**Kick-off: small miner's safety lamp**

Mining museums and heritage shops keep asking us for a brass miner's safety lamp that really burns, small enough for a shelf. It is a gift and a table light. It won't be approved for mines, but it should work as its type does, with wire gauze between the flame and the outside air. We plan 2,000 a year.

**Size and mass**
- Packs complete in our stock carton, 100 x 100 x 180 mm inside.
- Base no more than 65 mm across, for narrow shelves.
- No more than 500 g dry.

**Use**
- Burns lamp oil or kerosene on the standard 7 x 3 mm flat cotton wick, for at least 4 hours a fill.
- The owner sets the flame, and puts it out, without opening the lamp. This takes no more than 10 N, and a 20 N shove does no harm.
- Stays lit in a light indoor draught.
- Stands on a 15 degree slope without tipping.
- Also hangs from a peg or rail up to 10 mm thick. A 20 N pull leaves no bend.
- Opens by hand for filling, with the glass still held. A 3 N m twist between base and top bends nothing.
- A broken glass can be changed at home without special tools.
- If the lamp is knocked against a horizontal shelf edge, the edge stays at least 2 mm from the glass.
- Carries a blank area of at least 25 x 18 mm for a name.

**Money and means**
- Works cost: £65, packed.
- We are a small brass works. Dedicated tooling for the whole lamp is limited to £1,500, and we have no press for deep drawing.

Please come back with a layout, the materials and a check against each point above.

The designer's answer:

## What the brief's numbers demand

- **Fuel.** I assume a 25 W flame. Four hours need 25 W x 14,400 s / 43 kJ/g = 8.4 g, or about 10.5 ml. The wick won't reach the last of the oil, so I plan a 15 ml fill.
- **Air.** That flame needs about 7 cm³/s of air. At four times that, through 106 mm² of inlets, the speed is only 0.26 m/s.
- **Hanging.** 20 N passes through every joint from hook to base.
- **Opening.** 3 N m passes through whatever guards the glass.
- **Standing.** A foot of 58 mm, less its edge chamfer, has a radius of 28.7 mm. On 15 degrees the centre of mass may be as high as 28.7 / tan 15° = 107 mm. The lamp is 160 mm tall with a heavy base, so this looks safe.

## Choosing the layout

From the table up: an oil vessel, a frame of pillars round the glass, a sheet bonnet round the gauze, and a cap with a hook.

| Question | Chosen | Alternative | Why it loses |
|---|---|---|---|
| Keeping a shelf edge off the glass | five 4 mm pillars on a 23.4 mm radius: 23.4 cos 36° + 2 - 17.5 = 3.4 mm clear | four pillars | 23.4 cos 45° + 2 - 17.5 = 1.0 mm |
| Flame control | a wire from below, in a tube that opens above the oil | a spindle through the side | it crosses the tank and needs a seal, or crosses the frame and must come out at each filling |
| Holding the glass | its own threaded ring | the vessel presses on it | the glass is loose whenever the lamp is open |
| Bonnet | rolled 0.5 mm sheet, about 44 g | turned, 1.5 mm wall | uses 1.1 kg of bar, and adds about 79 g to an estimated 442 g |
| Hanger | a hook that folds down | one fixed upright | 214 mm tall, and the carton takes 180 |

## Oil below, flame above

The tank is two bores: π/4 x (50² x 4.7 + 36² x 7.0) = 16.4 ml. Warmed by 50 K, 15 ml of oil swells by about 0.75 ml, so it still fits.

The wick tube is soldered in a disc that drops on a seat over the 12 mm filler. A knurled ring with an M18 x 1 thread clamps the disc. The disc stands 0.3 mm above its recess, so the ring bears on it and on nothing else. A lug turns the tube's window towards the control wire. Air seeps in under the lug as the oil goes down.

## Moving the wick from outside

A 1.5 mm wire, the pricker, runs up a guide tube that ends 11.4 mm above the deck round the vessel's filling neck. Its pointed end swings through the window and bites the wick. A button in the hollow foot moves it 1 mm up and 5 mm down from the normal setting. The wick stands 3.5 mm proud, so the full downstroke draws it about 1.4 mm into its tube and puts out the flame.

With an assumed wick drag of 3 N, the wire's bending stress is 3 x 12 / 0.33 = 109 MPa. A 20 N sideways shove on the lowered button asks far more: 20 x 8.4 / 0.33 = 509 MPa, which would bend brass wire. The pricker is therefore half-hard stainless steel, which yields at about 750 MPa. Brass 2 mm thick would bear the shove too, but would crowd the burner ring. The ends of the guide tube stop the stroke, so a 20 N shove along it never reaches the point. It loads the tube's solder by 20 / (π x 2.3 x 1.8) = 1.5 MPa; soft solder shears at over 20 MPa.

## A frame that opens without freeing the glass

The vessel's neck and the glass ring share one M40 x 1 thread in the bottom ring. The vessel seats after four turns, 0.6 mm below the glass ring. The glass ring has two notches for fingertips or a flat bar. It presses washer, glass, washer and gauze ring up against the middle ring. The metal cups leave 0.5 mm round the glass.

The twist puts 3000 / (23.4 x 5) = 25.6 N sideways on each pillar. At the 3.3 mm tenon that gives 25.6 x 24 / 3.53 = 174 MPa, so the rod must be bought in a drawn temper, not annealed.

## Air in, heat out

Fifteen 3 mm holes in the middle ring let air into the space between bonnet and gauze. It crosses the gauze and sinks to the flame. Hot gas leaves through the upper gauze and sixteen 6.3 mm holes in the cap. The gauze ends 3.5 mm below those holes, behind the bonnet.

## Hanging it up

The hook is 4 mm rod. At the side of its bow, 20 N x 19.3 mm / 6.28 mm³ = 61 MPa. The eye's two legs spread under the crown and see at most 10 x 4 / 0.785 = 51 MPa. Each of the five cap rivets carries 4 N.

## Making 2,000 with almost no tooling

Drawn shells would need dies and a press that we don't have. Round, thick pieces are therefore turned, and thin ones are cut by laser and rolled or folded.

| Piece | Material | Process | What it asks of the shape |
|---|---|---|---|
| Vessel | brass C360 | turned in two chuckings, drilled | open below, thread reliefs |
| Bottom and middle rings | C360 | turned from thick tube, drilled | holes clear of the walls |
| Glass and gauze rings | C360 | turned from thick tube; glass ring's notches milled | chamfered thread starts |
| Burner ring, button | C360 | turned, knurled | plain steps |
| Cap | C360 | turned, knurled, drilled on an indexer | holes clear of rim and crown |
| Pillars | C260 | turned from rod, riveted over | square shoulders |
| Bonnet, nameplate | C260 sheet | laser-cut, rolled | bonnet needs a lap |
| Vessel bottom, burner disc | C260 sheet | laser-cut | 0.1 mm solder gap |
| Wick tube | C260 strip | laser-cut, folded | inside radii above the wall thickness |
| Guide tube | C260 | sawn from drawn tube | plain ends |
| Hook, eye | C260 rod and wire | bent | few radii |
| Pricker | half-hard 304 stainless wire | bent, point ground | few radii |
| Washers | aramid felt | steel-rule die | plain rings |

The upper washer may reach about 150 °C, an estimate, hence aramid.

**Bought:** borosilicate glass 35 x 2 x 35 mm, stainless gauze thimble, wick, silicone tip cover, and steel and brass rivets.

## Order of assembly

1. Solder guide tube and bottom into the vessel in one heat. Test for leaks.
2. Silver-solder the wick tube into its disc, in a jig. Thread the wick, seat the burner and screw down its ring.
3. Drop in the pricker and solder on its button, with a flux for stainless steel.
4. Rivet the pillars into both rings.
5. Rivet the bonnet's seam and nameplate, then rivet the bonnet into the middle ring, working through its open top.
6. Close the eye on the hook, spread its legs in the cap, push on the tip cover and rivet the cap to the bonnet.
7. From below, fit gauze, washer, glass, washer and glass ring. Screw in the vessel.

## Check against the brief

| Target | Verdict |
|---|---|
| Carton 100 x 100 x 180 mm | met: 85 x 58 x 160 mm, hook folded |
| Base up to 65 mm | met: 58 mm |
| Up to 500 g dry | to be tested; estimate 442 g |
| Standard 7 x 3 mm wick | met: tube is 7 x 3 mm inside |
| 4 hours a fill | to be tested; 15 ml holds 5.7 hours at 25 W, but the wadding asked for below will cut this |
| Flame set and put out from outside, up to 10 N | reach met; force to be tested, wick drag taken as 3 N |
| 20 N shove on the control | met for the control itself: in line with the wire, the guide tube's ends take it; sideways and fully down, the wire sees 509 MPa and yields at about 750 MPa. Not shown for the glass: swung right out, the wire's elbow can press on it with 20 x 5.5 / 9.2 = 12 N, so a glass must be loaded that way before release, and the swing given another stop if it fails |
| Stays lit in a draught | to be tested |
| 15 degree slope | to be tested; estimate 22 degrees |
| 10 mm peg | met: hook's mouth is 13 mm |
| 20 N pull | met: 61 MPa at the worst place, in the hook; even soft-annealed C260 yields at about 75 MPa |
| Opens by hand for filling | no tool needed: four turns free the vessel, and the burner ring is knurled; grip to be tested |
| Glass held when open | met: its ring stays in the frame |
| 3 N m twist | met with drawn rod: 174 MPa in the pillars, against a yield of about 275 MPa or more |
| Glass changed at home | met in layout; finger effort to be tested |
| Shelf edge 2 mm off the glass | met: 3.4 mm, or 2.8 mm with the glass hard over in its upper seat |
| Name area 25 x 18 mm | met: about 31 x 21 mm between rivet heads |
| Gauze between flame and air | met on the inlet and outlet paths; the 0.1 mm gap round the control wire has none. It is finer than the mesh and 25 mm long, which should quench a flame, but the buyer must be asked if that will do |
| £65 | not costed; metal, labour, bought parts and packing must be priced before release; served by the sheet bonnet, shared thread and bought glass |
| £1,500 tooling | not costed; needs prices for the soldering jig, felt die, and riveting and bending tools; served by having no forming dies |

**Trade-offs I accept**
- Only friction holds the wick setting, the glass ring and the vessel.
- Fully down, the button is just 0.2 mm off the table.
- The collar's wall outside the M40 thread is only 1.25 mm.
- A name is easiest to engrave before the plate is riveted on.

What I can't accept is that the burner isn't liquid-tight: a lamp that falls over will leak, and if lit it can start a fire. Before release the tank must get cotton wadding round a clear well, where the wick can sink 5 mm and go back in after filling, and no more oil than the wadding holds. A fall when full and lit, the four hours and the 10 N must all be tested with it in. Until then the lamp misses this need, and the model has no wadding.

A trial must first show how much oil the wadding keeps when the lamp lies on its side. Even a well no wider than the 12 mm filler leaves only 16.4 - 1.3 = 15.1 ml for wadding. It must hold and give up 10.5 ml, or 70% of that, for the four hours; if it can't, the tank must grow. The wick's tail, which lies 17 mm along the bottom, must also be made to fit the well and still touch the wadding.

design.py (build123d, millimetres) builds the pieces and their assembly, and ends with product, the parts list, where each made piece names the folder of its shop programs. Its other words: bodies: what moves as one, the first standing still; joins: how the copies of a body hold; joints: a tree, each at 0 in the pose drawn; after: joints that move first; holds_by: the pair that keeps a setting, or hand, or load; stops: copies that meet at the end of a range; followers: pushed along until they touch; order: each copy with the way it comes from, and how far; show: about six seconds of the product at work; comes_out: pulls right out; slack: loose by nature, but captive; along: threaded on before the wire is fixed; pushed: stays until it is moved on; bends: pressed aside as the other moves; in_place: wound, tied or threaded where it sits; yearly: how many are made in a year; spec: the ratings, loads, sizes and flows of such a product; turn: leaves its place by turning.

FILE: design.py
"""Small brass miner's safety lamp."""
from math import asin, atan, atan2, copysign, cos, degrees, radians, sin, sqrt

from build123d import *


EDGE = 0.3  # break on turned edges
FRAME_THREAD, BURNER_THREAD, PITCH = 40, 18, 1  # M40 x 1 and M18 x 1
LEAD_IN, RELIEF_W, RELIEF_DEPTH = 0.7, 1.5, 0.7  # the threads' chamfers and reliefs

# Vessel; heights from the floor
FOOT_D, FOOT_H, FOOT_R, FOOT_COVE = 58, 5.5, 1.2, 0.8
VESSEL_D, VESSEL_H = 53, 16.5
NECK_D, NECK_Z = 22, 30
THREAD_Z, DECK_Z = 22, 23.5  # four turns of thread, and a plain pilot above them that starts it square
FILLER_D, SEAT_D, SEAT_DEPTH, SEAT_Z = 12, 14.6, 0.7, 23.5  # open filler, and the recess that centres the burner
POCKET_D, LUG_AT, BREATHER = 3, 6.9, 0.2  # takes the burner's lug, so that the window faces the pricker; air seeps in under the lug
NECK_CORE_D, NECK_RELIEF_D = 16.9, 18.4
HOLLOW_D, HOLLOW_H = 51, 10.8  # room for the bottom and the pricker's button
TANK_D, TANK_Z, DOME_D, DOME_Z = 50, 15.5, 36, 22.5  # 16.4 ml: 15 of oil, for five hours, and room for it to swell
BOTTOM_T, SOLDER_GAP = 0.8, 0.1  # the gap is on each side
GUIDE_D, GUIDE_WALL, GUIDE_Z, GUIDE_L = 2.3, 0.3, 9.5, 25.4  # opens well above the oil; its ends stop the pricker
GUIDE_AT, GUIDE_TURN = 12.4, -160  # behind a pillar
GUIDE_HOLE, BOTTOM_Z = GUIDE_D + 2 * SOLDER_GAP, HOLLOW_H - BOTTOM_T

# Burner; heights from the floor
DISC_D, DISC_T, LUG_W = 14.4, 1, 2.7
TUBE_W, TUBE_B, TUBE_R, TUBE_WALL, TUBE_SEAM = 8, 4, 1.7, 0.5, 0.1
TUBE_Z, TUBE_L, TUBE_TURN = 22.5, 23.5, -22
WINDOW_W, WINDOW_TOP, WINDOW_H = 4.4, 36, 9
KNOB_D, KNOB_BORE, KNOB_H, KNOB_Z = 20.5, 14.5, 2.2, 32.5  # head of the burner ring
KNOB_TEETH, KNOB_KNURL, KNOB_GROOVE = 68, 0.25, (0.05, 0.5)
NOSE_BORE, NOSE_T = 12.5, 1.2  # the lip that clamps the disc
WICK_PROUD, WICK_FRAY = 3.5, 0.8
WICK_GRIP, PRICK_D = 0.1, 2  # tight in its tube; the prick that the point makes as it goes in
WICK_LOW, WICK_BEND, WICK_TAIL = 12.5, 4, 17  # its tail runs along the bottom
NOSE_Z = SEAT_Z + DISC_T

# Pricker; heights from the floor
WIRE_D, WIRE_BEND, SWAN_R, SWAN_Z = 1.5, 1.5, 3.25, 41
LEG_AT, ARM_L, ARM_GAP, POINT_Z = 4.5, 1.5, 0.1, 33.5  # the leg comes down beside the wick tube, and the arm lies along its face
ELBOW, POINT_L, POINT_BEVEL = 115, 2, 30  # it swings in point first, 2.3 deep into the wick
WICK_UP, WICK_DOWN = 1, 5  # the stroke; right down, the wick is over 1 inside its tube and goes out
POINT_FREE, POINT_SWING = 22, 70  # degrees: out of the window, and clear of the burner ring
BUTTON_D, BUTTON_T, BUTTON_H, HUB_D, BUTTON_HOLE = 11, 1.8, 3.3, 4, 1.6
BUTTON_TEETH = 36
BUTTON_Z = GUIDE_Z - WICK_UP - BUTTON_H
STEM_AT = Vector(GUIDE_AT, 0).rotate(Axis.Z, GUIDE_TURN - TUBE_TURN)  # x along the wick tube's face
LEG = Vector(-LEG_AT, -(TUBE_B + WIRE_D) / 2 - ARM_GAP) - STEM_AT
SWAN_TURN = degrees(atan2(LEG.Y, LEG.X))
POINT = Pos(LEG) * Pos(WIRE_BEND + ARM_L, WIRE_BEND, POINT_Z) * Rot(0, 0, ELBOW) * Pos(POINT_L, WIRE_D / 2 - WIRE_BEND)  # its tip, x along the wire

# Frame
FLANGE_D, FLANGE_T, FLANGE_R = 54.5, 2.5, 0.6
COLLAR_D, COLLAR_H = 42.5, 15
MOUTH_D, MOUTH_H = 40.4, 1.5  # centres the vessel before the thread catches
PILLARS, PILLAR_D, PILLAR_L = 5, 4, 48
PILLAR_AT, PILLAR_TURN = 23.4, -115
TENON_D, TENON_HOLE, PEEN_D = 3.2, 3.3, 5  # the foot is riveted flush
HEAD_D, HEAD_H, HEAD_SUNK = 4, 1.2, 0.4  # the head is upset in a counterbore, which guides the punch, and ends below the bonnet's seat
MIDDLE_D, MIDDLE_H, BEVEL_D, BEVEL_H = 53, 12, 52, 3
MIDDLE_BORE, THROAT_D, FLOOR_T = 51, 34, 4.5  # the bonnet's foot fills the bore, close under the rivets
INLET_D, INLET_AT, INLETS_A_BAY = 3, 22.5, 3  # 106 mm2 of air inlets
FLANGE_Z = VESSEL_H + FLANGE_T
MIDDLE_Z = FLANGE_Z + PILLAR_L

# Glass, what clamps it, and the gauze
GLASS_D, GLASS_WALL, GLASS_L = 35, 2, 35
WASHER_D, LIGHT_BORE, WASHER_T, SQUEEZE = 35.6, 29.5, 1, 0.15
CUP_D, CUP_BORE, SKIRT_H = 38.5, 36, 3  # round each end of the glass
GLASS_RING_H, LIP_H = 5, 2
NOTCH_W, NOTCH_SPAN, NOTCH_DEPTH = 6, 36.5, 2.5  # for two fingertips or a flat bar
LEDGE_T, SPIGOT_D, SOCKET_D, SOCKET_H = 1.2, 33.8, 32, 6  # gauze ring
CRIMP_W, CRIMP_DEPTH = 2, 0.4  # the groove that the gauze is rolled into
GAUZE_H, GAUZE_TOP_D, GAUZE_T = 63, 26, 0.4  # it ends inside the bonnet, below the outlets
GAUZE_WIRES, GAUZE_ROWS, GAUZE_OPEN = 24, 4, 0.3
LEDGE_Z = MIDDLE_Z - LEDGE_T
GLASS_Z = LEDGE_Z - (WASHER_T - SQUEEZE) - GLASS_L
GLASS_RING_Z = GLASS_Z - (WASHER_T - SQUEEZE) - GLASS_RING_H

# Bonnet, nameplate and rivets; heights from the bonnet's foot
BONNET_D, BONNET_TOP_D, BONNET_H, SHEET_T = 50.9, 45, 66, 0.5
SEAM_TURN, LAP, TUCK = 124, 18, 42  # degrees; one edge tucks in under the other
LAP_GAP, SEAM_RIVETS = 0.05, (14, 32, 50)
PLATE_W, PLATE_H, PLATE_END_H, PLATE_R = 36.5, 23.5, 21, 3.5
PLATE_TURN, PLATE_Z, PLATE_RIVET_ARC = -81, 40, 82
RIVET_D, RIVET_HOLE, RIVET_HEAD_D, RIVET_HEAD_H = 1.6, 1.8, 2.8, 0.96
RING_RIVET_Z, CAP_RIVET_Z = 3, 62.5
CAP_RIVETS, CAP_RIVET_TURN = 5, -123
RING_GRIP, CAP_GRIP, PLATE_GRIP, SEAM_GRIP = 1.7, 2.7, 1.1, 1.2
BONNET_Z = MIDDLE_Z + FLOOR_T
TAPER = (BONNET_D - BONNET_TOP_D) / 2 / BONNET_H
TUCK_IN = 2 * (SHEET_T + LAP_GAP) / BONNET_TOP_D  # as a share of the radius

# Cap; heights from the skirt's edge
CAP_D, CAP_H, CROWN_D, CROWN_H = 49.5, 16, 45, 3.3
RIM_D, RIM_H = 50.5, 2.7
RIM_TEETH, RIM_KNURL, RIM_GROOVE = 126, 0.3, (0.25, 0.65)  # straight knurl
OUTLETS, OUTLET_D, OUTLET_Z, OUTLET_TURN = 16, 6.3, 9.6, -87.5
CAP_LAP, CAP_PLAY = 6, 0.1  # over the bonnet
CAP_BORE, CAP_BORE_H, CEILING_D, CROWN_T = 44, 14, 20, 2.3
EYE_HOLE, EYE_SINK = 4.3, 0.7
CAP_Z = BONNET_Z + BONNET_H - CAP_LAP
CAP_TOP = CAP_H + CROWN_H

# Eye and hook
EYE_WIRE, EYE_R, EYE_BEND, EYE_RISE = 2, 3.7, 2, 4.5
EYE_LEG_AT, EYE_TAB = 1.05, 2  # two legs, spread under the crown
HOOK_D, LOOP_R, BOW_R, BOW_AT, HOOK_TAIL = 4, 7.5, 19.3, 37, 14
HOOK_STUB, LOOP_START = 1.6, 42  # the loop's end stops a little short of the shank
HOOK_TURN, HOOK_DROOP, HOOK_LIFT = -10, 16.4, 0.6  # it lies on the crown, which lifts its loop in the eye
COVER_D, COVER_L, COVER_END, COVER_R = 6, 10.5, 1.5, 2.5
COVER_BORE = 3.8  # stretched over the rod
EYE_Z = CAP_Z + CAP_TOP + EYE_RISE
BOW_START = degrees(asin((LOOP_R + BOW_R) / (BOW_AT - LOOP_R)))
HOOK_SHANK = sqrt((BOW_AT - LOOP_R) ** 2 - (LOOP_R + BOW_R) ** 2)
EYE_NECK = 90 - degrees(asin((EYE_LEG_AT + EYE_BEND) / (EYE_R + EYE_BEND)))
EYE_LEG = EYE_RISE + CROWN_T + EYE_WIRE / 2 - EYE_BEND - (EYE_R + EYE_BEND) * sin(radians(EYE_NECK))

ON_FLOOR = (Align.CENTER, Align.CENTER, Align.MIN)
PILLAR_TURNS = [PILLAR_TURN + 360 / PILLARS * k for k in range(PILLARS)]
INLET_TURNS = [a + 360 / PILLARS / (INLETS_A_BAY + 1) * (k + 1) for a in PILLAR_TURNS for k in range(INLETS_A_BAY)]
CAP_RIVET_TURNS = [CAP_RIVET_TURN + 360 / CAP_RIVETS * k for k in range(CAP_RIVETS)]
OUTLET_TURNS = [OUTLET_TURN + 360 / OUTLETS * k for k in range(OUTLETS)]
PLATE_RIVET_TURNS = [PLATE_TURN + side * PLATE_RIVET_ARC / 2 for side in (-1, 1)]
BONNET_HOLES = ([(a, RING_RIVET_Z) for a in PILLAR_TURNS] + [(a, CAP_RIVET_Z) for a in CAP_RIVET_TURNS]
                + [(a, PLATE_Z) for a in PLATE_RIVET_TURNS] + [(SEAM_TURN - LAP / 2, z) for z in SEAM_RIVETS])


def polar(r, turn):
    return r * cos(radians(turn)), r * sin(radians(turn))


def radial(r, turn, z, lean=0):
    """A place on a round wall, its z axis pointing outward."""
    return Rot(0, 0, turn) * Pos(r, 0, z) * Rot(0, 90 - lean, 0)


def bonnet_r(z):
    return BONNET_D / 2 - TAPER * z


def corners(sketch, *places):
    """The corners of a half section at these (diameter, height)."""
    return [sketch.vertices().sort_by_distance((d / 2, z))[0] for d, z in places]


def half_section(*places):
    """A half section through these (diameter, height)."""
    return Polygon(*[(d / 2, z) for d, z in places], align=None)


def ring(outer, inner, height):
    with BuildPart() as part:
        with BuildSketch():
            Circle(outer / 2)
            Circle(inner / 2, mode=Mode.SUBTRACT)
        extrude(amount=height)
    return part.part


def wire(d, start, heading, moves, plane=Plane.XZ, ends=0):
    """Round wire that starts in a plane, its ends chamfered. A move is a straight length, or (radius, angle to the left), or (radius, angle, twist before it)."""
    at, way, normal = plane.from_local_coords(start), plane.x_dir.rotate(Axis((0, 0, 0), plane.z_dir), heading), plane.z_dir
    with BuildPart() as part:
        with BuildSketch(Plane(at, z_dir=way)):
            Circle(d / 2)
        with BuildLine() as path:
            for move in moves:
                if isinstance(move, tuple):
                    radius, angle, *twist = move
                    normal = normal.rotate(Axis((0, 0, 0), way), sum(twist))
                    spoke = way.cross(normal) * copysign(radius, angle)
                    leg = ThreePointArc(*[at - spoke + spoke.rotate(Axis((0, 0, 0), normal), angle * t) for t in (0, 0.5, 1)])
                else:
                    leg = Line(at, at + way * move)
                at, way = leg @ 1, leg % 1
        sweep(path=path.wire())
        if ends:
            chamfer(part.faces().filter_by(GeomType.PLANE).edges(), ends)
    return part.part


def serrations(d, count, depth, root, mouth):
    """Straight grooves round a rim, by their widths at root and mouth."""
    with PolarLocations(d / 2, count):
        Polygon((-depth, -root / 2), (0, -mouth / 2), (0, mouth / 2), (-depth, root / 2), align=None)


def make_vessel():
    relief_d, relief_z = FRAME_THREAD - 2 * RELIEF_DEPTH, VESSEL_H + RELIEF_W
    groove_z = SEAT_Z + SEAT_DEPTH
    with BuildPart() as part:
        with BuildSketch(Plane.XZ) as s:
            half_section((HOLLOW_D, 0), (FOOT_D, 0), (FOOT_D, FOOT_H), (VESSEL_D, FOOT_H), (VESSEL_D, VESSEL_H),
                         (relief_d, VESSEL_H), (relief_d, relief_z), (FRAME_THREAD, relief_z), (FRAME_THREAD, THREAD_Z - LEAD_IN),
                         (relief_d, THREAD_Z), (relief_d, DECK_Z), (NECK_D, DECK_Z), (NECK_D, NECK_Z), (BURNER_THREAD, NECK_Z),
                         (BURNER_THREAD, groove_z + RELIEF_W), (NECK_RELIEF_D, groove_z + RELIEF_W), (NECK_RELIEF_D, groove_z),
                         (SEAT_D, groove_z), (SEAT_D, SEAT_Z), (FILLER_D, SEAT_Z), (FILLER_D, DOME_Z), (DOME_D, DOME_Z),
                         (DOME_D, TANK_Z), (TANK_D, TANK_Z), (TANK_D, HOLLOW_H), (HOLLOW_D, HOLLOW_H))
            fillet(corners(s, (FOOT_D, FOOT_H)), FOOT_R)
            fillet(corners(s, (VESSEL_D, FOOT_H)), FOOT_COVE)
            chamfer(corners(s, (HOLLOW_D, 0), (FOOT_D, 0), (VESSEL_D, VESSEL_H), (relief_d, DECK_Z), (NECK_D, NECK_Z)), EDGE)
        revolve(axis=Axis.Z)
        with Locations((*polar(LUG_AT, TUBE_TURN), groove_z)):
            Hole(POCKET_D / 2, SEAT_DEPTH + BREATHER)
        with Locations(polar(GUIDE_AT, GUIDE_TURN)):
            Hole(GUIDE_HOLE / 2)
    return part.part


def make_vessel_bottom():
    with BuildPart() as part:
        with BuildSketch():
            Circle(HOLLOW_D / 2 - SOLDER_GAP)
            with Locations((GUIDE_AT, 0)):
                Circle(GUIDE_HOLE / 2, mode=Mode.SUBTRACT)
        extrude(amount=BOTTOM_T)
    return part.part


def make_guide_tube():
    return ring(GUIDE_D, GUIDE_D - 2 * GUIDE_WALL, GUIDE_L)


def make_burner_disc():
    with BuildPart() as part:
        with BuildSketch():
            Circle(DISC_D / 2)
            with Locations((LUG_AT, 0)):
                Circle(LUG_W / 2)
            RectangleRounded(TUBE_W + 2 * SOLDER_GAP, TUBE_B + 2 * SOLDER_GAP, TUBE_R + SOLDER_GAP, mode=Mode.SUBTRACT)
        extrude(amount=DISC_T)
    return part.part


def make_wick_tube():
    """Folded from strip; the seam runs down its face, through the window."""
    with BuildPart() as part:
        with BuildSketch():
            RectangleRounded(TUBE_W, TUBE_B, TUBE_R)
            offset(amount=-TUBE_WALL, mode=Mode.SUBTRACT)
            with Locations((0, -TUBE_B / 2)):
                Rectangle(TUBE_SEAM, TUBE_B, mode=Mode.SUBTRACT)
        extrude(amount=TUBE_L)
        with BuildSketch(Plane.XZ):
            with Locations((0, WINDOW_TOP - WINDOW_H / 2 - TUBE_Z)):
                Rectangle(WINDOW_W, WINDOW_H)
        extrude(amount=TUBE_B, mode=Mode.SUBTRACT)
    return part.part


def make_wick():
    """Flat cotton wick, a little fuller than its tube; heights from the floor."""
    w, b, r = TUBE_W - 2 * TUBE_WALL, TUBE_B - 2 * TUBE_WALL + WICK_GRIP, TUBE_R - TUBE_WALL
    top = TUBE_Z + TUBE_L
    with BuildPart() as part:
        with BuildLine(Plane.YZ) as path:
            FilletPolyline((0, top), (0, WICK_LOW), (WICK_TAIL, WICK_LOW), radius=WICK_BEND)
        with BuildSketch(Plane.XY.offset(top)):
            RectangleRounded(w, b, r)
        sweep(path=path.line)
        for z, fray in ((top, 0), (top + WICK_PROUD, WICK_FRAY)):
            with BuildSketch(Plane.XY.offset(z)):
                RectangleRounded(w + 2 * fray, b, r)
        loft()
        fillet(part.edges().group_by(Axis.Z)[-1], r / 2)
        with Locations(Pos(STEM_AT) * POINT * Rot(0, 0, POINT_BEVEL / 2) * Pos(WICK_GRIP, 0) * Rot(0, -90, 0)):
            Cylinder(PRICK_D / 2, 2 * b, align=ON_FLOOR, mode=Mode.SUBTRACT)
    return part.part


def make_burner_ring():
    top = KNOB_Z - NOSE_Z
    under, relief_d = top - KNOB_H, BURNER_THREAD - 2 * RELIEF_DEPTH
    with BuildPart() as part:
        with BuildSketch(Plane.XZ) as s:
            half_section((NOSE_BORE, 0), (BURNER_THREAD, 0), (BURNER_THREAD, under - RELIEF_W), (relief_d, under - RELIEF_W),
                         (relief_d, under), (KNOB_D, under), (KNOB_D, top), (KNOB_BORE, top), (KNOB_BORE, NOSE_T), (NOSE_BORE, NOSE_T))
            chamfer(corners(s, (BURNER_THREAD, 0)), LEAD_IN)
            chamfer(corners(s, (KNOB_D, top)), EDGE)
        revolve(axis=Axis.Z)
        with BuildSketch(Plane.XY.offset(under)):
            serrations(KNOB_D, KNOB_TEETH, KNOB_KNURL, *KNOB_GROOVE)
        extrude(amount=KNOB_H, mode=Mode.SUBTRACT)
    return part.part


PRICKER_MOVES = [SWAN_Z - BUTTON_Z - WIRE_BEND, (WIRE_BEND, -90), LEG.length - WIRE_BEND - SWAN_R, (SWAN_R, -90),
                 SWAN_Z - POINT_Z - SWAN_R - WIRE_BEND, (WIRE_BEND, 90, SWAN_TURN), ARM_L, (WIRE_BEND, ELBOW, -90), POINT_L]


def make_pricker():
    """Stem, swan neck, arm and point; the stem is the z axis, and the arm runs along x."""
    with BuildPart() as part:
        add(wire(WIRE_D, (0, BUTTON_Z), 90, PRICKER_MOVES, Plane.XZ.rotated((0, 0, SWAN_TURN))))
        with Locations(POINT * Rot(0, 0, POINT_BEVEL)):
            Box(6 * WIRE_D, WIRE_D, 2 * WIRE_D, align=(Align.CENTER, Align.MAX, Align.CENTER), mode=Mode.SUBTRACT)
    return part.part


def make_button():
    with BuildPart() as part:
        with BuildSketch(Plane.XZ) as s:
            half_section((BUTTON_HOLE, 0), (BUTTON_D, 0), (BUTTON_D, BUTTON_T), (HUB_D, BUTTON_T), (HUB_D, BUTTON_H), (BUTTON_HOLE, BUTTON_H))
            chamfer(corners(s, (BUTTON_D, 0)), EDGE)
        revolve(axis=Axis.Z)
        with BuildSketch():
            serrations(BUTTON_D, BUTTON_TEETH, KNOB_KNURL, *KNOB_GROOVE)
        extrude(amount=BUTTON_T, mode=Mode.SUBTRACT)
    return part.part


def make_bottom_ring():
    with BuildPart() as part:
        with BuildSketch(Plane.XZ) as s:
            half_section((MOUTH_D, 0), (FLANGE_D, 0), (FLANGE_D, FLANGE_T), (COLLAR_D, FLANGE_T), (COLLAR_D, COLLAR_H),
                         (FRAME_THREAD, COLLAR_H), (FRAME_THREAD, MOUTH_H), (MOUTH_D, MOUTH_H))
            fillet(corners(s, (FLANGE_D, FLANGE_T)), FLANGE_R)
            chamfer(corners(s, (FLANGE_D, 0), (COLLAR_D, COLLAR_H)), EDGE)
        revolve(axis=Axis.Z)
        with Locations([Pos(*polar(PILLAR_AT, a)) * Rot(180, 0, 0) for a in PILLAR_TURNS]):
            CounterSinkHole(TENON_HOLE / 2, PEEN_D / 2, counter_sink_angle=90)
    return part.part


def make_pillar():
    """As riveted: the tenons have swelled to fill their holes."""
    sink, foot, head = (PEEN_D - TENON_HOLE) / 2, -FLANGE_T, PILLAR_L + FLOOR_T - HEAD_SUNK
    with BuildPart() as part:
        with BuildSketch(Plane.XZ):
            half_section((0, foot), (PEEN_D, foot), (TENON_HOLE, foot + sink), (TENON_HOLE, 0), (PILLAR_D, 0),
                         (PILLAR_D, PILLAR_L), (TENON_HOLE, PILLAR_L), (TENON_HOLE, head - HEAD_H), (HEAD_D, head - HEAD_H), (HEAD_D, head), (0, head))
        revolve(axis=Axis.Z)
    return part.part

def make_middle_ring():
    with BuildPart() as part:
        with BuildSketch(Plane.XZ) as s:
            half_section((THROAT_D, 0), (MIDDLE_D, 0), (MIDDLE_D, MIDDLE_H - BEVEL_H), (BEVEL_D, MIDDLE_H),
                         (MIDDLE_BORE, MIDDLE_H), (MIDDLE_BORE, FLOOR_T), (THROAT_D, FLOOR_T))
            chamfer(corners(s, (MIDDLE_D, 0), (THROAT_D, 0)), EDGE)
        revolve(axis=Axis.Z)
        with Locations([(*polar(PILLAR_AT, a), FLOOR_T) for a in PILLAR_TURNS]):
            CounterBoreHole(TENON_HOLE / 2, HEAD_D / 2, HEAD_H + HEAD_SUNK)
        with Locations([polar(INLET_AT, a) for a in INLET_TURNS]):
            Hole(INLET_D / 2)
        with Locations([radial(MIDDLE_D / 2, a, FLOOR_T + RING_RIVET_Z) for a in PILLAR_TURNS]):
            Hole(RIVET_HOLE / 2, RING_GRIP)
    return part.part


def make_glass():
    return ring(GLASS_D, GLASS_D - 2 * GLASS_WALL, GLASS_L)


def make_glass_washer():
    return ring(WASHER_D, LIGHT_BORE, WASHER_T)

def make_glass_ring():
    top = GLASS_RING_H + LIP_H
    with BuildPart() as part:
        with BuildSketch(Plane.XZ) as s:
            half_section((LIGHT_BORE, 0), (FRAME_THREAD, 0), (FRAME_THREAD, GLASS_RING_H - LEAD_IN), (CUP_D, GLASS_RING_H),
                         (CUP_D, top), (CUP_BORE, top), (CUP_BORE, GLASS_RING_H), (LIGHT_BORE, GLASS_RING_H))
            chamfer(corners(s, (FRAME_THREAD, 0)), LEAD_IN)
        revolve(axis=Axis.Z)
        with BuildSketch():
            SlotOverall(NOTCH_SPAN, NOTCH_W)
        extrude(amount=NOTCH_DEPTH, mode=Mode.SUBTRACT)
    return part.part


def make_gauze_ring():
    step = LEDGE_T + FLOOR_T
    with BuildPart() as part:
        with BuildSketch(Plane.XZ) as s:
            half_section((LIGHT_BORE, 0), (CUP_BORE, 0), (CUP_BORE, -SKIRT_H), (CUP_D, -SKIRT_H), (CUP_D, LEDGE_T), (SPIGOT_D, LEDGE_T),
                         (SPIGOT_D, step), (SOCKET_D, step), (SOCKET_D, step + SOCKET_H), (LIGHT_BORE, step + SOCKET_H))
            chamfer(corners(s, (CUP_D, -SKIRT_H), (SOCKET_D, step + SOCKET_H)), EDGE)
            with Locations((SOCKET_D / 2, step + SOCKET_H / 2)):
                Rectangle(2 * CRIMP_DEPTH, CRIMP_W, mode=Mode.SUBTRACT)
        revolve(axis=Axis.Z)
    return part.part


def make_gauze():
    row, foot_d = (GAUZE_H - SOCKET_H) / GAUZE_ROWS, SOCKET_D + 2 * GAUZE_T
    slit = GAUZE_OPEN * radians(360 / GAUZE_WIRES) * (SOCKET_D + GAUZE_TOP_D) / 4
    with BuildPart() as part:
        with BuildSketch(Plane.XZ):
            half_section((SOCKET_D, 0), (foot_d, 0), (foot_d, SOCKET_H), (GAUZE_TOP_D, GAUZE_H), (0, GAUZE_H), (0, GAUZE_H - GAUZE_T),
                         (GAUZE_TOP_D - 2 * GAUZE_T, GAUZE_H - GAUZE_T), (SOCKET_D, SOCKET_H))
            with Locations((SOCKET_D / 2, SOCKET_H / 2)):
                Rectangle(2 * CRIMP_DEPTH, CRIMP_W)
        revolve(axis=Axis.Z)
        with Locations([(0, 0, SOCKET_H + row * (k + 0.5)) for k in range(GAUZE_ROWS)]):
            with PolarLocations(SOCKET_D / 2, GAUZE_WIRES):
                Box(SOCKET_D / 2, slit, row - 4 * GAUZE_T, mode=Mode.SUBTRACT)
        with Locations((0, 0, GAUZE_H)):
            with PolarLocations(GAUZE_TOP_D / 3.5, GAUZE_WIRES // 2):
                Box(GAUZE_TOP_D / 3, slit, 3 * GAUZE_T, mode=Mode.SUBTRACT)
    return part.part


def make_bonnet():
    """The sheet goes once round, tucks inward and ends as the inner lap."""
    arcs = [[(SEAM_TURN, 0), (SEAM_TURN - 180, 0), (SEAM_TURN + TUCK, 0)],
            [(SEAM_TURN + TUCK, 0), (SEAM_TURN + TUCK / 2, TUCK_IN / 2), (SEAM_TURN, TUCK_IN)],
            [(SEAM_TURN, TUCK_IN), (SEAM_TURN - LAP / 2, TUCK_IN), (SEAM_TURN - LAP, TUCK_IN)]]
    with BuildPart() as part:
        for z in (0, BONNET_H):
            with BuildSketch(Plane.XY.offset(z)):
                with BuildLine():
                    outer, inner = ([ThreePointArc(*[polar(bonnet_r(z) * (1 - tucked) - t, turn) for turn, tucked in arc]) for arc in arcs] for t in (0, SHEET_T))
                    Line(outer[0] @ 0, inner[0] @ 0)
                    Line(outer[-1] @ 1, inner[-1] @ 1)
                make_face()
        loft(ruled=True)
        with Locations([radial(bonnet_r(z), a, z) for a, z in BONNET_HOLES]):
            Hole(RIVET_HOLE / 2, 3 * SHEET_T)
    return part.part


def plate_outline():
    """The nameplate as seen from in front."""
    with BuildSketch() as s:
        with BuildLine():
            top, low = (ThreePointArc(*[(x, PLATE_Z + side * h / 2) for x, h in ((-PLATE_W / 2, PLATE_END_H), (0, PLATE_H), (PLATE_W / 2, PLATE_END_H))]) for side in (1, -1))
            Line(top @ 0, low @ 0)
            Line(top @ 1, low @ 1)
        make_face()
        fillet(s.vertices(), PLATE_R)
    return s.face()


def make_nameplate():
    """Lies on the bonnet, about +x."""
    wall = Face.revolve(Edge.make_line((-bonnet_r(0), 0, 0), (-bonnet_r(BONNET_H), 0, BONNET_H)), 360, Axis.Z)
    with BuildPart() as part:
        thicken(wall & Solid.extrude(Plane.YZ * plate_outline(), (BONNET_D, 0, 0)), SHEET_T, normal_override=(1, 0, 0))
        with Locations([radial(bonnet_r(PLATE_Z), a - PLATE_TURN, PLATE_Z) for a in PLATE_RIVET_TURNS]):
            Hole(RIVET_HOLE / 2, 3 * SHEET_T)
    return part.part


def make_cap():
    mouth_d, seat_d = (2 * (bonnet_r(z) + CAP_PLAY) for z in (BONNET_H - CAP_LAP, BONNET_H))
    ceiling = CAP_TOP - CROWN_T
    with BuildPart() as part:
        with BuildSketch(Plane.XZ) as s:
            with BuildLine():
                Polyline([(d / 2, z) for d, z in (
                    (0, CAP_TOP), (0, ceiling), (CEILING_D, ceiling), (CAP_BORE, CAP_BORE_H), (CAP_BORE, CAP_LAP), (seat_d, CAP_LAP),
                    (mouth_d, 0), (CAP_D, 0), (CAP_D, CAP_H - RIM_H), (RIM_D, CAP_H - RIM_H), (RIM_D, CAP_H), (CROWN_D, CAP_H))])
                TangentArc((0, CAP_TOP), (CROWN_D / 2, CAP_H), tangent=(1, 0))
            make_face()
            chamfer(corners(s, (CAP_D, 0), (RIM_D, CAP_H)), EDGE)
        revolve(axis=Axis.Z)
        with BuildSketch(Plane.XY.offset(CAP_H - RIM_H)):
            serrations(RIM_D, RIM_TEETH, RIM_KNURL, *RIM_GROOVE)
        extrude(amount=RIM_H, mode=Mode.SUBTRACT)
        with Locations(Pos(0, 0, ceiling) * Rot(180, 0, 0)):
            CounterSinkHole(EYE_HOLE / 2, EYE_HOLE / 2 + EYE_SINK, counter_sink_angle=90)
        with Locations([radial(CAP_D / 2, a, OUTLET_Z) for a in OUTLET_TURNS]):
            Hole(OUTLET_D / 2, CAP_D - CAP_BORE)
        with Locations([radial(CAP_D / 2, a, BONNET_Z + CAP_RIVET_Z - CAP_Z) for a in CAP_RIVET_TURNS]):
            Hole(RIVET_HOLE / 2, CAP_GRIP)
    return part.part


EYE_MOVES = [(EYE_BEND, EYE_NECK), (EYE_R, -180 - 2 * EYE_NECK), (EYE_BEND, EYE_NECK)]


def make_eye():
    start = (-EYE_LEG_AT - EYE_BEND - EYE_TAB, -EYE_RISE - CROWN_T - EYE_WIRE / 2)
    return wire(EYE_WIRE, start, 0, [EYE_TAB, (EYE_BEND, 90), EYE_LEG, *EYE_MOVES, EYE_LEG, (EYE_BEND, 90), EYE_TAB])


HOOK_TIP = (BOW_AT - HOOK_TAIL, BOW_R, 0)
HOOK_MOVES = [HOOK_TAIL, (BOW_R, -180 - BOW_START), HOOK_SHANK, (LOOP_R, 180 + BOW_START + LOOP_START), HOOK_STUB]


def make_hook():
    """Tail, bow, shank and loop, flat along +x; the origin is where the loop passes through the eye."""
    return wire(HOOK_D, HOOK_TIP, 0, HOOK_MOVES, Plane.XY, EDGE)


def make_tip_cover():
    with BuildPart() as part:
        with Locations((0, 0, -COVER_END)):
            Cylinder(COVER_D / 2, COVER_L, align=ON_FLOOR)
        fillet(part.edges().sort_by(Axis.Z)[0], COVER_R)
        Cylinder(COVER_BORE / 2, COVER_L, align=ON_FLOOR, mode=Mode.SUBTRACT)
    return part.part


def make_rivet(grip):
    with BuildPart() as part:
        with BuildSketch(Plane.XZ):
            with BuildLine():
                Polyline((RIVET_HEAD_D / 2, 0), (RIVET_D / 2, 0), (RIVET_D / 2, -grip), (RIVET_HEAD_D / 2, -grip))
                TangentArc((0, RIVET_HEAD_H), (RIVET_HEAD_D / 2, 0), tangent=(1, 0))
                TangentArc((0, -grip - RIVET_HEAD_H), (RIVET_HEAD_D / 2, -grip), tangent=(1, 0))
                Line((0, RIVET_HEAD_H), (0, -grip - RIVET_HEAD_H))
            make_face()
        revolve(axis=Axis.Z)
    return part.part


if __name__ == "__main__":
    pillar, washer = make_pillar(), make_glass_washer()
    ring_rivet, cap_rivet, plate_rivet, seam_rivet = map(make_rivet, (RING_GRIP, CAP_GRIP, PLATE_GRIP, SEAM_GRIP))
    guide, burner, lean = Pos(*polar(GUIDE_AT, GUIDE_TURN)), Rot(0, 0, TUBE_TURN), degrees(atan(TAPER))
    eye = Pos(0, 0, EYE_Z) * Rot(0, 0, HOOK_TURN)
    hook = eye * Pos(0, 0, HOOK_LIFT) * Rot(0, HOOK_DROOP, 0)
    assembly = Compound(children=[
        Location() * make_vessel(),  # Vessel-1
        Pos(0, 0, BOTTOM_Z) * Rot(0, 0, GUIDE_TURN) * make_vessel_bottom(),  # Vessel bottom-1
        guide * Pos(0, 0, GUIDE_Z) * make_guide_tube(),  # Guide tube-1
        burner * Pos(0, 0, SEAT_Z) * make_burner_disc(),  # Burner disc-1
        burner * Pos(0, 0, TUBE_Z) * make_wick_tube(),  # Wick tube-1
        burner * make_wick(),  # Wick-1
        Pos(0, 0, NOSE_Z) * make_burner_ring(),  # Burner ring-1
        guide * burner * make_pricker(),  # Pricker-1
        guide * Pos(0, 0, BUTTON_Z) * make_button(),  # Pricker button-1
        Pos(0, 0, VESSEL_H) * make_bottom_ring(),  # Bottom ring-1
        *[Pos(*polar(PILLAR_AT, a), FLANGE_Z) * pillar for a in PILLAR_TURNS],  # Pillar
        Pos(0, 0, MIDDLE_Z) * make_middle_ring(),  # Middle ring-1
        Pos(0, 0, GLASS_RING_Z) * make_glass_ring(),  # Glass ring-1
        *[Pos(0, 0, z) * washer for z in (GLASS_RING_Z + GLASS_RING_H, LEDGE_Z - WASHER_T)],  # Glass washer
        Pos(0, 0, GLASS_Z) * make_glass(),  # Glass-1
        Pos(0, 0, LEDGE_Z) * make_gauze_ring(),  # Gauze ring-1
        Pos(0, 0, BONNET_Z) * make_gauze(),  # Gauze-1
        Pos(0, 0, BONNET_Z) * make_bonnet(),  # Bonnet-1
        Pos(0, 0, BONNET_Z) * Rot(0, 0, PLATE_TURN) * make_nameplate(),  # Nameplate-1
        Pos(0, 0, CAP_Z) * make_cap(),  # Cap-1
        eye * make_eye(),  # Eye-1
        hook * make_hook(),  # Hook-1
        hook * Pos(HOOK_TIP) * Rot(0, 90, 0) * make_tip_cover(),  # Tip cover-1
        *[radial(MIDDLE_D / 2, a, BONNET_Z + RING_RIVET_Z) * ring_rivet for a in PILLAR_TURNS],  # Ring rivet
        *[radial(CAP_D / 2, a, BONNET_Z + CAP_RIVET_Z) * cap_rivet for a in CAP_RIVET_TURNS],  # Cap rivet
        *[radial(bonnet_r(PLATE_Z) + SHEET_T, a, BONNET_Z + PLATE_Z, lean) * plate_rivet for a in PLATE_RIVET_TURNS],  # Plate rivet
        *[radial(bonnet_r(z), SEAM_TURN - LAP / 2, BONNET_Z + z, lean) * seam_rivet for z in SEAM_RIVETS],  # Seam rivet
    ])


def made(folder, material, finish="brass", **more):
    return {"folder": folder, "material": material, "finish": finish, **more}


def thread(male, d, z0, z1):
    return [{"male": male, "d": d, "pitch": PITCH, "from": [0, 0, z0], "to": [0, 0, z1]}]


def copies(name, count):
    return [f"{name}-{k + 1}" for k in range(count)]


def riveted(names, turns):
    return [{"put": [name], "from": [*polar(1, a), 0], "travel": 10} for name, a in zip(names, turns)]


UP, DOWN, STEM = [0, 0, 1], [0, 0, -1], [*polar(GUIDE_AT, GUIDE_TURN), DECK_Z]
OPEN, RING_OFF = 360 * (THREAD_Z - VESSEL_H - MOUTH_H) / PITCH, 360 * (NECK_Z - NOSE_Z) / PITCH
FLAME = [0, 0, TUBE_Z + TUBE_L + 2 * WICK_PROUD]
TAIL_WAY = [*polar(-cos(radians(HOOK_DROOP)), HOOK_TURN), sin(radians(HOOK_DROOP))]
product = {
    "name": "Miner's safety lamp",
    "yearly": 2000,
    "pieces": {
        "Vessel": made("vessel", "brass C360", threads=thread(True, FRAME_THREAD, VESSEL_H + RELIEF_W, THREAD_Z) + thread(False, BURNER_THREAD, SEAT_Z + SEAT_DEPTH + RELIEF_W, NECK_Z)),
        "Vessel bottom": made("vessel_bottom", "brass C260"),
        "Guide tube": made("guide_tube", "brass C260"),
        "Burner disc": made("burner_disc", "brass C260"),
        "Wick tube": made("wick_tube", "brass C260"),
        "Burner ring": made("burner_ring", "brass C360", threads=thread(True, BURNER_THREAD, 0, KNOB_Z - NOSE_Z - KNOB_H - RELIEF_W)),
        "Pricker": made("pricker", "stainless steel 304", "blackened steel"),  # half-hard wire, which bears a sideways shove on the button
        "Pricker button": made("pricker_button", "brass C360"),
        "Bottom ring": made("bottom_ring", "brass C360", threads=thread(False, FRAME_THREAD, MOUTH_H, COLLAR_H)),
        "Pillar": made("pillar", "brass C260", set=True),
        "Middle ring": made("middle_ring", "brass C360"),
        "Glass ring": made("glass_ring", "brass C360", threads=thread(True, FRAME_THREAD, 0, GLASS_RING_H)),
        "Glass washer": made("glass_washer", "felt", "#b98a6a felt"),  # dense aramid felt, which bears 250 C and paraffin
        "Gauze ring": made("gauze_ring", "brass C360"),
        "Bonnet": made("bonnet", "brass C260"),
        "Nameplate": made("nameplate", "brass C260"),
        "Cap": made("cap", "brass C360"),
        "Eye": made("eye", "brass C260", set=True),
        "Hook": made("hook", "brass C260"),
        "Glass": {"bought": f"borosilicate lamp glass {GLASS_D} x {GLASS_WALL} x {GLASS_L}", "material": "glass", "finish": "clear"},
        "Gauze": {"bought": f"lamp gauze thimble {SOCKET_D} x {GAUZE_H}, 28 mesh stainless", "material": "stainless steel 304", "finish": "blackened steel"},
        "Wick": {"bought": "flat cotton lamp wick 7 x 3", "material": "fabric", "finish": "#ddd0b4 fabric"},
        "Tip cover": {"bought": f"silicone end cap {COVER_BORE} x 9", "material": "silicone", "finish": "black rubber"},
        "Ring rivet": {"bought": f"RIVET {RIVET_D}x{RING_GRIP}", "finish": "zinc steel"},
        "Cap rivet": {"bought": f"RIVET {RIVET_D}x{CAP_GRIP}", "finish": "zinc steel"},
        "Plate rivet": {"bought": f"RIVET {RIVET_D}x{PLATE_GRIP}", "material": "brass C260", "finish": "brass"},
        "Seam rivet": {"bought": f"RIVET {RIVET_D}x{SEAM_GRIP}", "material": "brass C260", "finish": "brass"},
    },
    "bodies": {
        "vessel": ["Vessel-1", "Vessel bottom-1", "Guide tube-1"],
        "burner": ["Burner disc-1", "Wick tube-1"],
        "burner ring": ["Burner ring-1"],
        # The glass ring is screwed up by its notches until the glass is still, and then counts with the frame
        "frame": ["Bottom ring-1", *copies("Pillar", PILLARS), "Middle ring-1", "Glass ring-1", *copies("Glass washer", 2), "Glass-1", "Gauze ring-1", "Gauze-1",
                  "Bonnet-1", "Nameplate-1", "Cap-1", "Eye-1", *copies("Ring rivet", PILLARS), *copies("Cap rivet", CAP_RIVETS), *copies("Plate rivet", 2), *copies("Seam rivet", 3)],
        "pricker": ["Pricker-1", "Pricker button-1"],
        "wick": ["Wick-1"],
        "hook": ["Hook-1", "Tip cover-1"],
    },
    "joins": [
        ["Vessel bottom-1", "Vessel-1", "solder"], ["Guide tube-1", "Vessel-1", "solder"], ["Guide tube-1", "Vessel bottom-1", "solder"],  # soft solder, in one heat
        ["Pricker button-1", "Pricker-1", "solder"],  # soft solder
        ["Wick tube-1", "Burner disc-1", "solder"],  # silver solder, in a jig that sets the window to the lug
        *[[name, other, "stake"] for name in copies("Pillar", PILLARS) for other in ("Bottom ring-1", "Middle ring-1")],
        *[[name, other, "stake"] for name in copies("Cap rivet", CAP_RIVETS) for other in ("Cap-1", "Bonnet-1")],  # tails upset inside the bonnet
        ["Gauze-1", "Gauze ring-1", "crimp"], ["Eye-1", "Cap-1", "stake"], ["Tip cover-1", "Hook-1", "press"],
    ],
    "joints": [
        {"name": "open", "type": "screw", "on": "vessel", "moves": "frame", "at": [0, 0, VESSEL_H], "axis": UP, "pitch": PITCH,
         "range": [0, OPEN], "comes_out": True},
        {"name": "filler", "type": "screw", "on": "vessel", "moves": "burner ring", "at": [0, 0, NECK_Z], "axis": UP, "pitch": PITCH,
         "range": [0, RING_OFF], "comes_out": True, "after": {"open": OPEN, "pricker.turn": -POINT_SWING}},
        {"name": "burner", "type": "slide", "on": "vessel", "moves": "burner", "at": [0, 0, SEAT_Z], "axis": UP, "range": [0, NECK_Z - SEAT_Z], "comes_out": True,
         "after": {"open": OPEN, "pricker.turn": -POINT_SWING, "filler": RING_OFF}, "holds_by": "hand"},  # lifted to fill; it drops back, and its ring clamps it
        {"name": "pricker", "type": "turn-slide", "on": "vessel", "moves": "pricker", "at": STEM, "axis": UP,
         "range": {"slide": [-WICK_DOWN, WICK_UP], "turn": [-POINT_SWING, 0]}},  # swung out, it meets the glass with the round of its steel elbow; lower down, the burner ring
        {"name": "wick", "type": "slide", "on": "burner", "moves": "wick", "at": [0, 0, POINT_Z], "axis": UP, "range": [-WICK_DOWN, WICK_UP],
         "holds_by": ["Wick-1", "Wick tube-1"]},
        {"name": "hook", "type": "hinge", "on": "frame", "moves": "hook", "at": [0, 0, EYE_Z + HOOK_LIFT], "axis": [*polar(1, HOOK_TURN - 90), 0],
         "range": [0, 180 + 2 * HOOK_DROOP], "slack": True},  # the loop also rolls and slides in the eye
    ],
    "followers": [{"joint": "wick", "between": ["Wick-1", "Pricker-1"], "pushed": True}],
    "bends": [["Wick-1", "Vessel bottom-1"], ["Wick-1", "Vessel-1"]],  # the limp tail folds on the bottom, and draws out through the filler

    "stops": [{"joint": "pricker.slide", "at": -WICK_DOWN, "between": ["Pricker-1", "Guide tube-1"]},
              {"joint": "pricker.slide", "at": WICK_UP, "between": ["Pricker button-1", "Guide tube-1"]},
              {"joint": "pricker.turn", "at": 0, "between": ["Pricker-1", "Wick tube-1"]},
              {"joint": "pricker.turn", "at": -POINT_SWING, "between": ["Pricker-1", "Glass-1"]},
              {"joint": "burner", "at": 0, "between": ["Burner disc-1", "Vessel-1"]}],

    "order": [
        {"put": ["Vessel-1"]},
        {"put": ["Guide tube-1"], "from": UP, "travel": 30},
        {"put": ["Vessel bottom-1"], "from": DOWN, "travel": 15},  # over the guide tube, which turns it right
        {"group": "burner", "steps": [{"put": ["Burner disc-1"]}, {"put": ["Wick tube-1"], "from": UP, "travel": 10}]},
        {"put": ["@burner"], "from": UP, "travel": 15},
        {"put": ["Wick-1"], "in_place": "threaded"},  # drawn through its tube first, its tail fed in ahead of the burner
        {"put": ["Burner ring-1"], "from": UP, "travel": 30},
        {"put": ["Pricker-1"], "turn": {"at": STEM, "axis": UP, "angle": -POINT_FREE}, "from": UP, "travel": 55},
        {"put": ["Pricker button-1"], "from": DOWN, "travel": 10},
        {"group": "frame", "steps": [
            {"put": ["Bottom ring-1"]},
            {"put": copies("Pillar", PILLARS), "from": UP, "travel": 20},
            {"put": ["Middle ring-1"], "from": UP, "travel": 10},
            {"group": "bonnet", "steps": [
                {"put": ["Bonnet-1"]},
                *riveted(copies("Seam rivet", 3), [SEAM_TURN - LAP / 2] * 3),
                {"put": ["Nameplate-1"], "from": [*polar(1, PLATE_TURN), 0], "travel": 20},
                *riveted(copies("Plate rivet", 2), PLATE_RIVET_TURNS)]},
            {"put": ["@bonnet"], "from": UP, "travel": 20},
            *riveted(copies("Ring rivet", PILLARS), PILLAR_TURNS),  # set on a horn through the open top; the sheet gives 0.2 to them, and is drawn straight
            {"group": "cap", "steps": [
                {"put": ["Hook-1"]},
                {"put": ["Eye-1"], "along": "Hook-1"},  # its legs are parted to pass the loop, then squeezed shut
                {"put": ["Cap-1"], "from": DOWN, "travel": 30},
                {"put": ["Tip cover-1"], "from": TAIL_WAY, "travel": COVER_L}]},
            {"put": ["@cap"], "from": UP, "travel": 15},
            *riveted(copies("Cap rivet", CAP_RIVETS), CAP_RIVET_TURNS),  # set on a straight stake through the empty frame
            {"group": "gauze", "steps": [{"put": ["Gauze ring-1"]}, {"put": ["Gauze-1"], "from": UP, "travel": 10}]},
            {"put": ["@gauze"], "from": DOWN, "travel": 135},
            {"put": ["Glass washer-2"], "from": DOWN, "travel": 55},
            {"put": ["Glass-1"], "from": DOWN, "travel": 55},
            {"put": ["Glass washer-1"], "from": DOWN, "travel": 20},
            {"put": ["Glass ring-1"], "from": DOWN, "travel": 20}]},
        {"put": ["@frame"], "from": UP, "travel": 40},
    ],
    "show": [
        {"light": True, "seconds": 0.5}, {"move": {"pricker.slide": WICK_UP}, "seconds": 0.8}, {"move": {"hook": 90 + HOOK_DROOP}, "seconds": 1.2},
        {"move": {"pricker.slide": -WICK_DOWN}, "seconds": 1}, {"light": False, "seconds": 0.5}, {"move": {"open": OPEN}, "seconds": 2},
    ],
    "spec": {
        "size": [None, FOOT_D, 160],
        "hot": {"Wick-1": 250, "Wick tube-1": 150, "Burner disc-1": 90, "Burner ring-1": 80, "Gauze-1": 250, "Gauze ring-1": 150},  # estimates
        "loads": [{"on": "Eye-1", "newtons": 20, "way": UP}, {"on": "Hook-1", "newtons": 20, "way": [-x for x in TAIL_WAY]},
                  {"joint": "pricker.slide", "newtons": 20}, {"joint": "open", "newton_metres": 3}],
        "work": [{"drive": "pricker.slide", "by": "finger", "out": "wick", "travel": 5.5, "newtons": 3}],
        "flows": [{"of": "air", "bar": 0, "in": [*polar(INLET_AT, INLET_TURNS[0]), MIDDLE_Z + 1], "out": FLAME},
                  {"of": "air", "bar": 0, "in": FLAME, "out": [*polar(CAP_BORE / 2 + 1, OUTLET_TURN), CAP_Z + OUTLET_Z]}],
    },
}
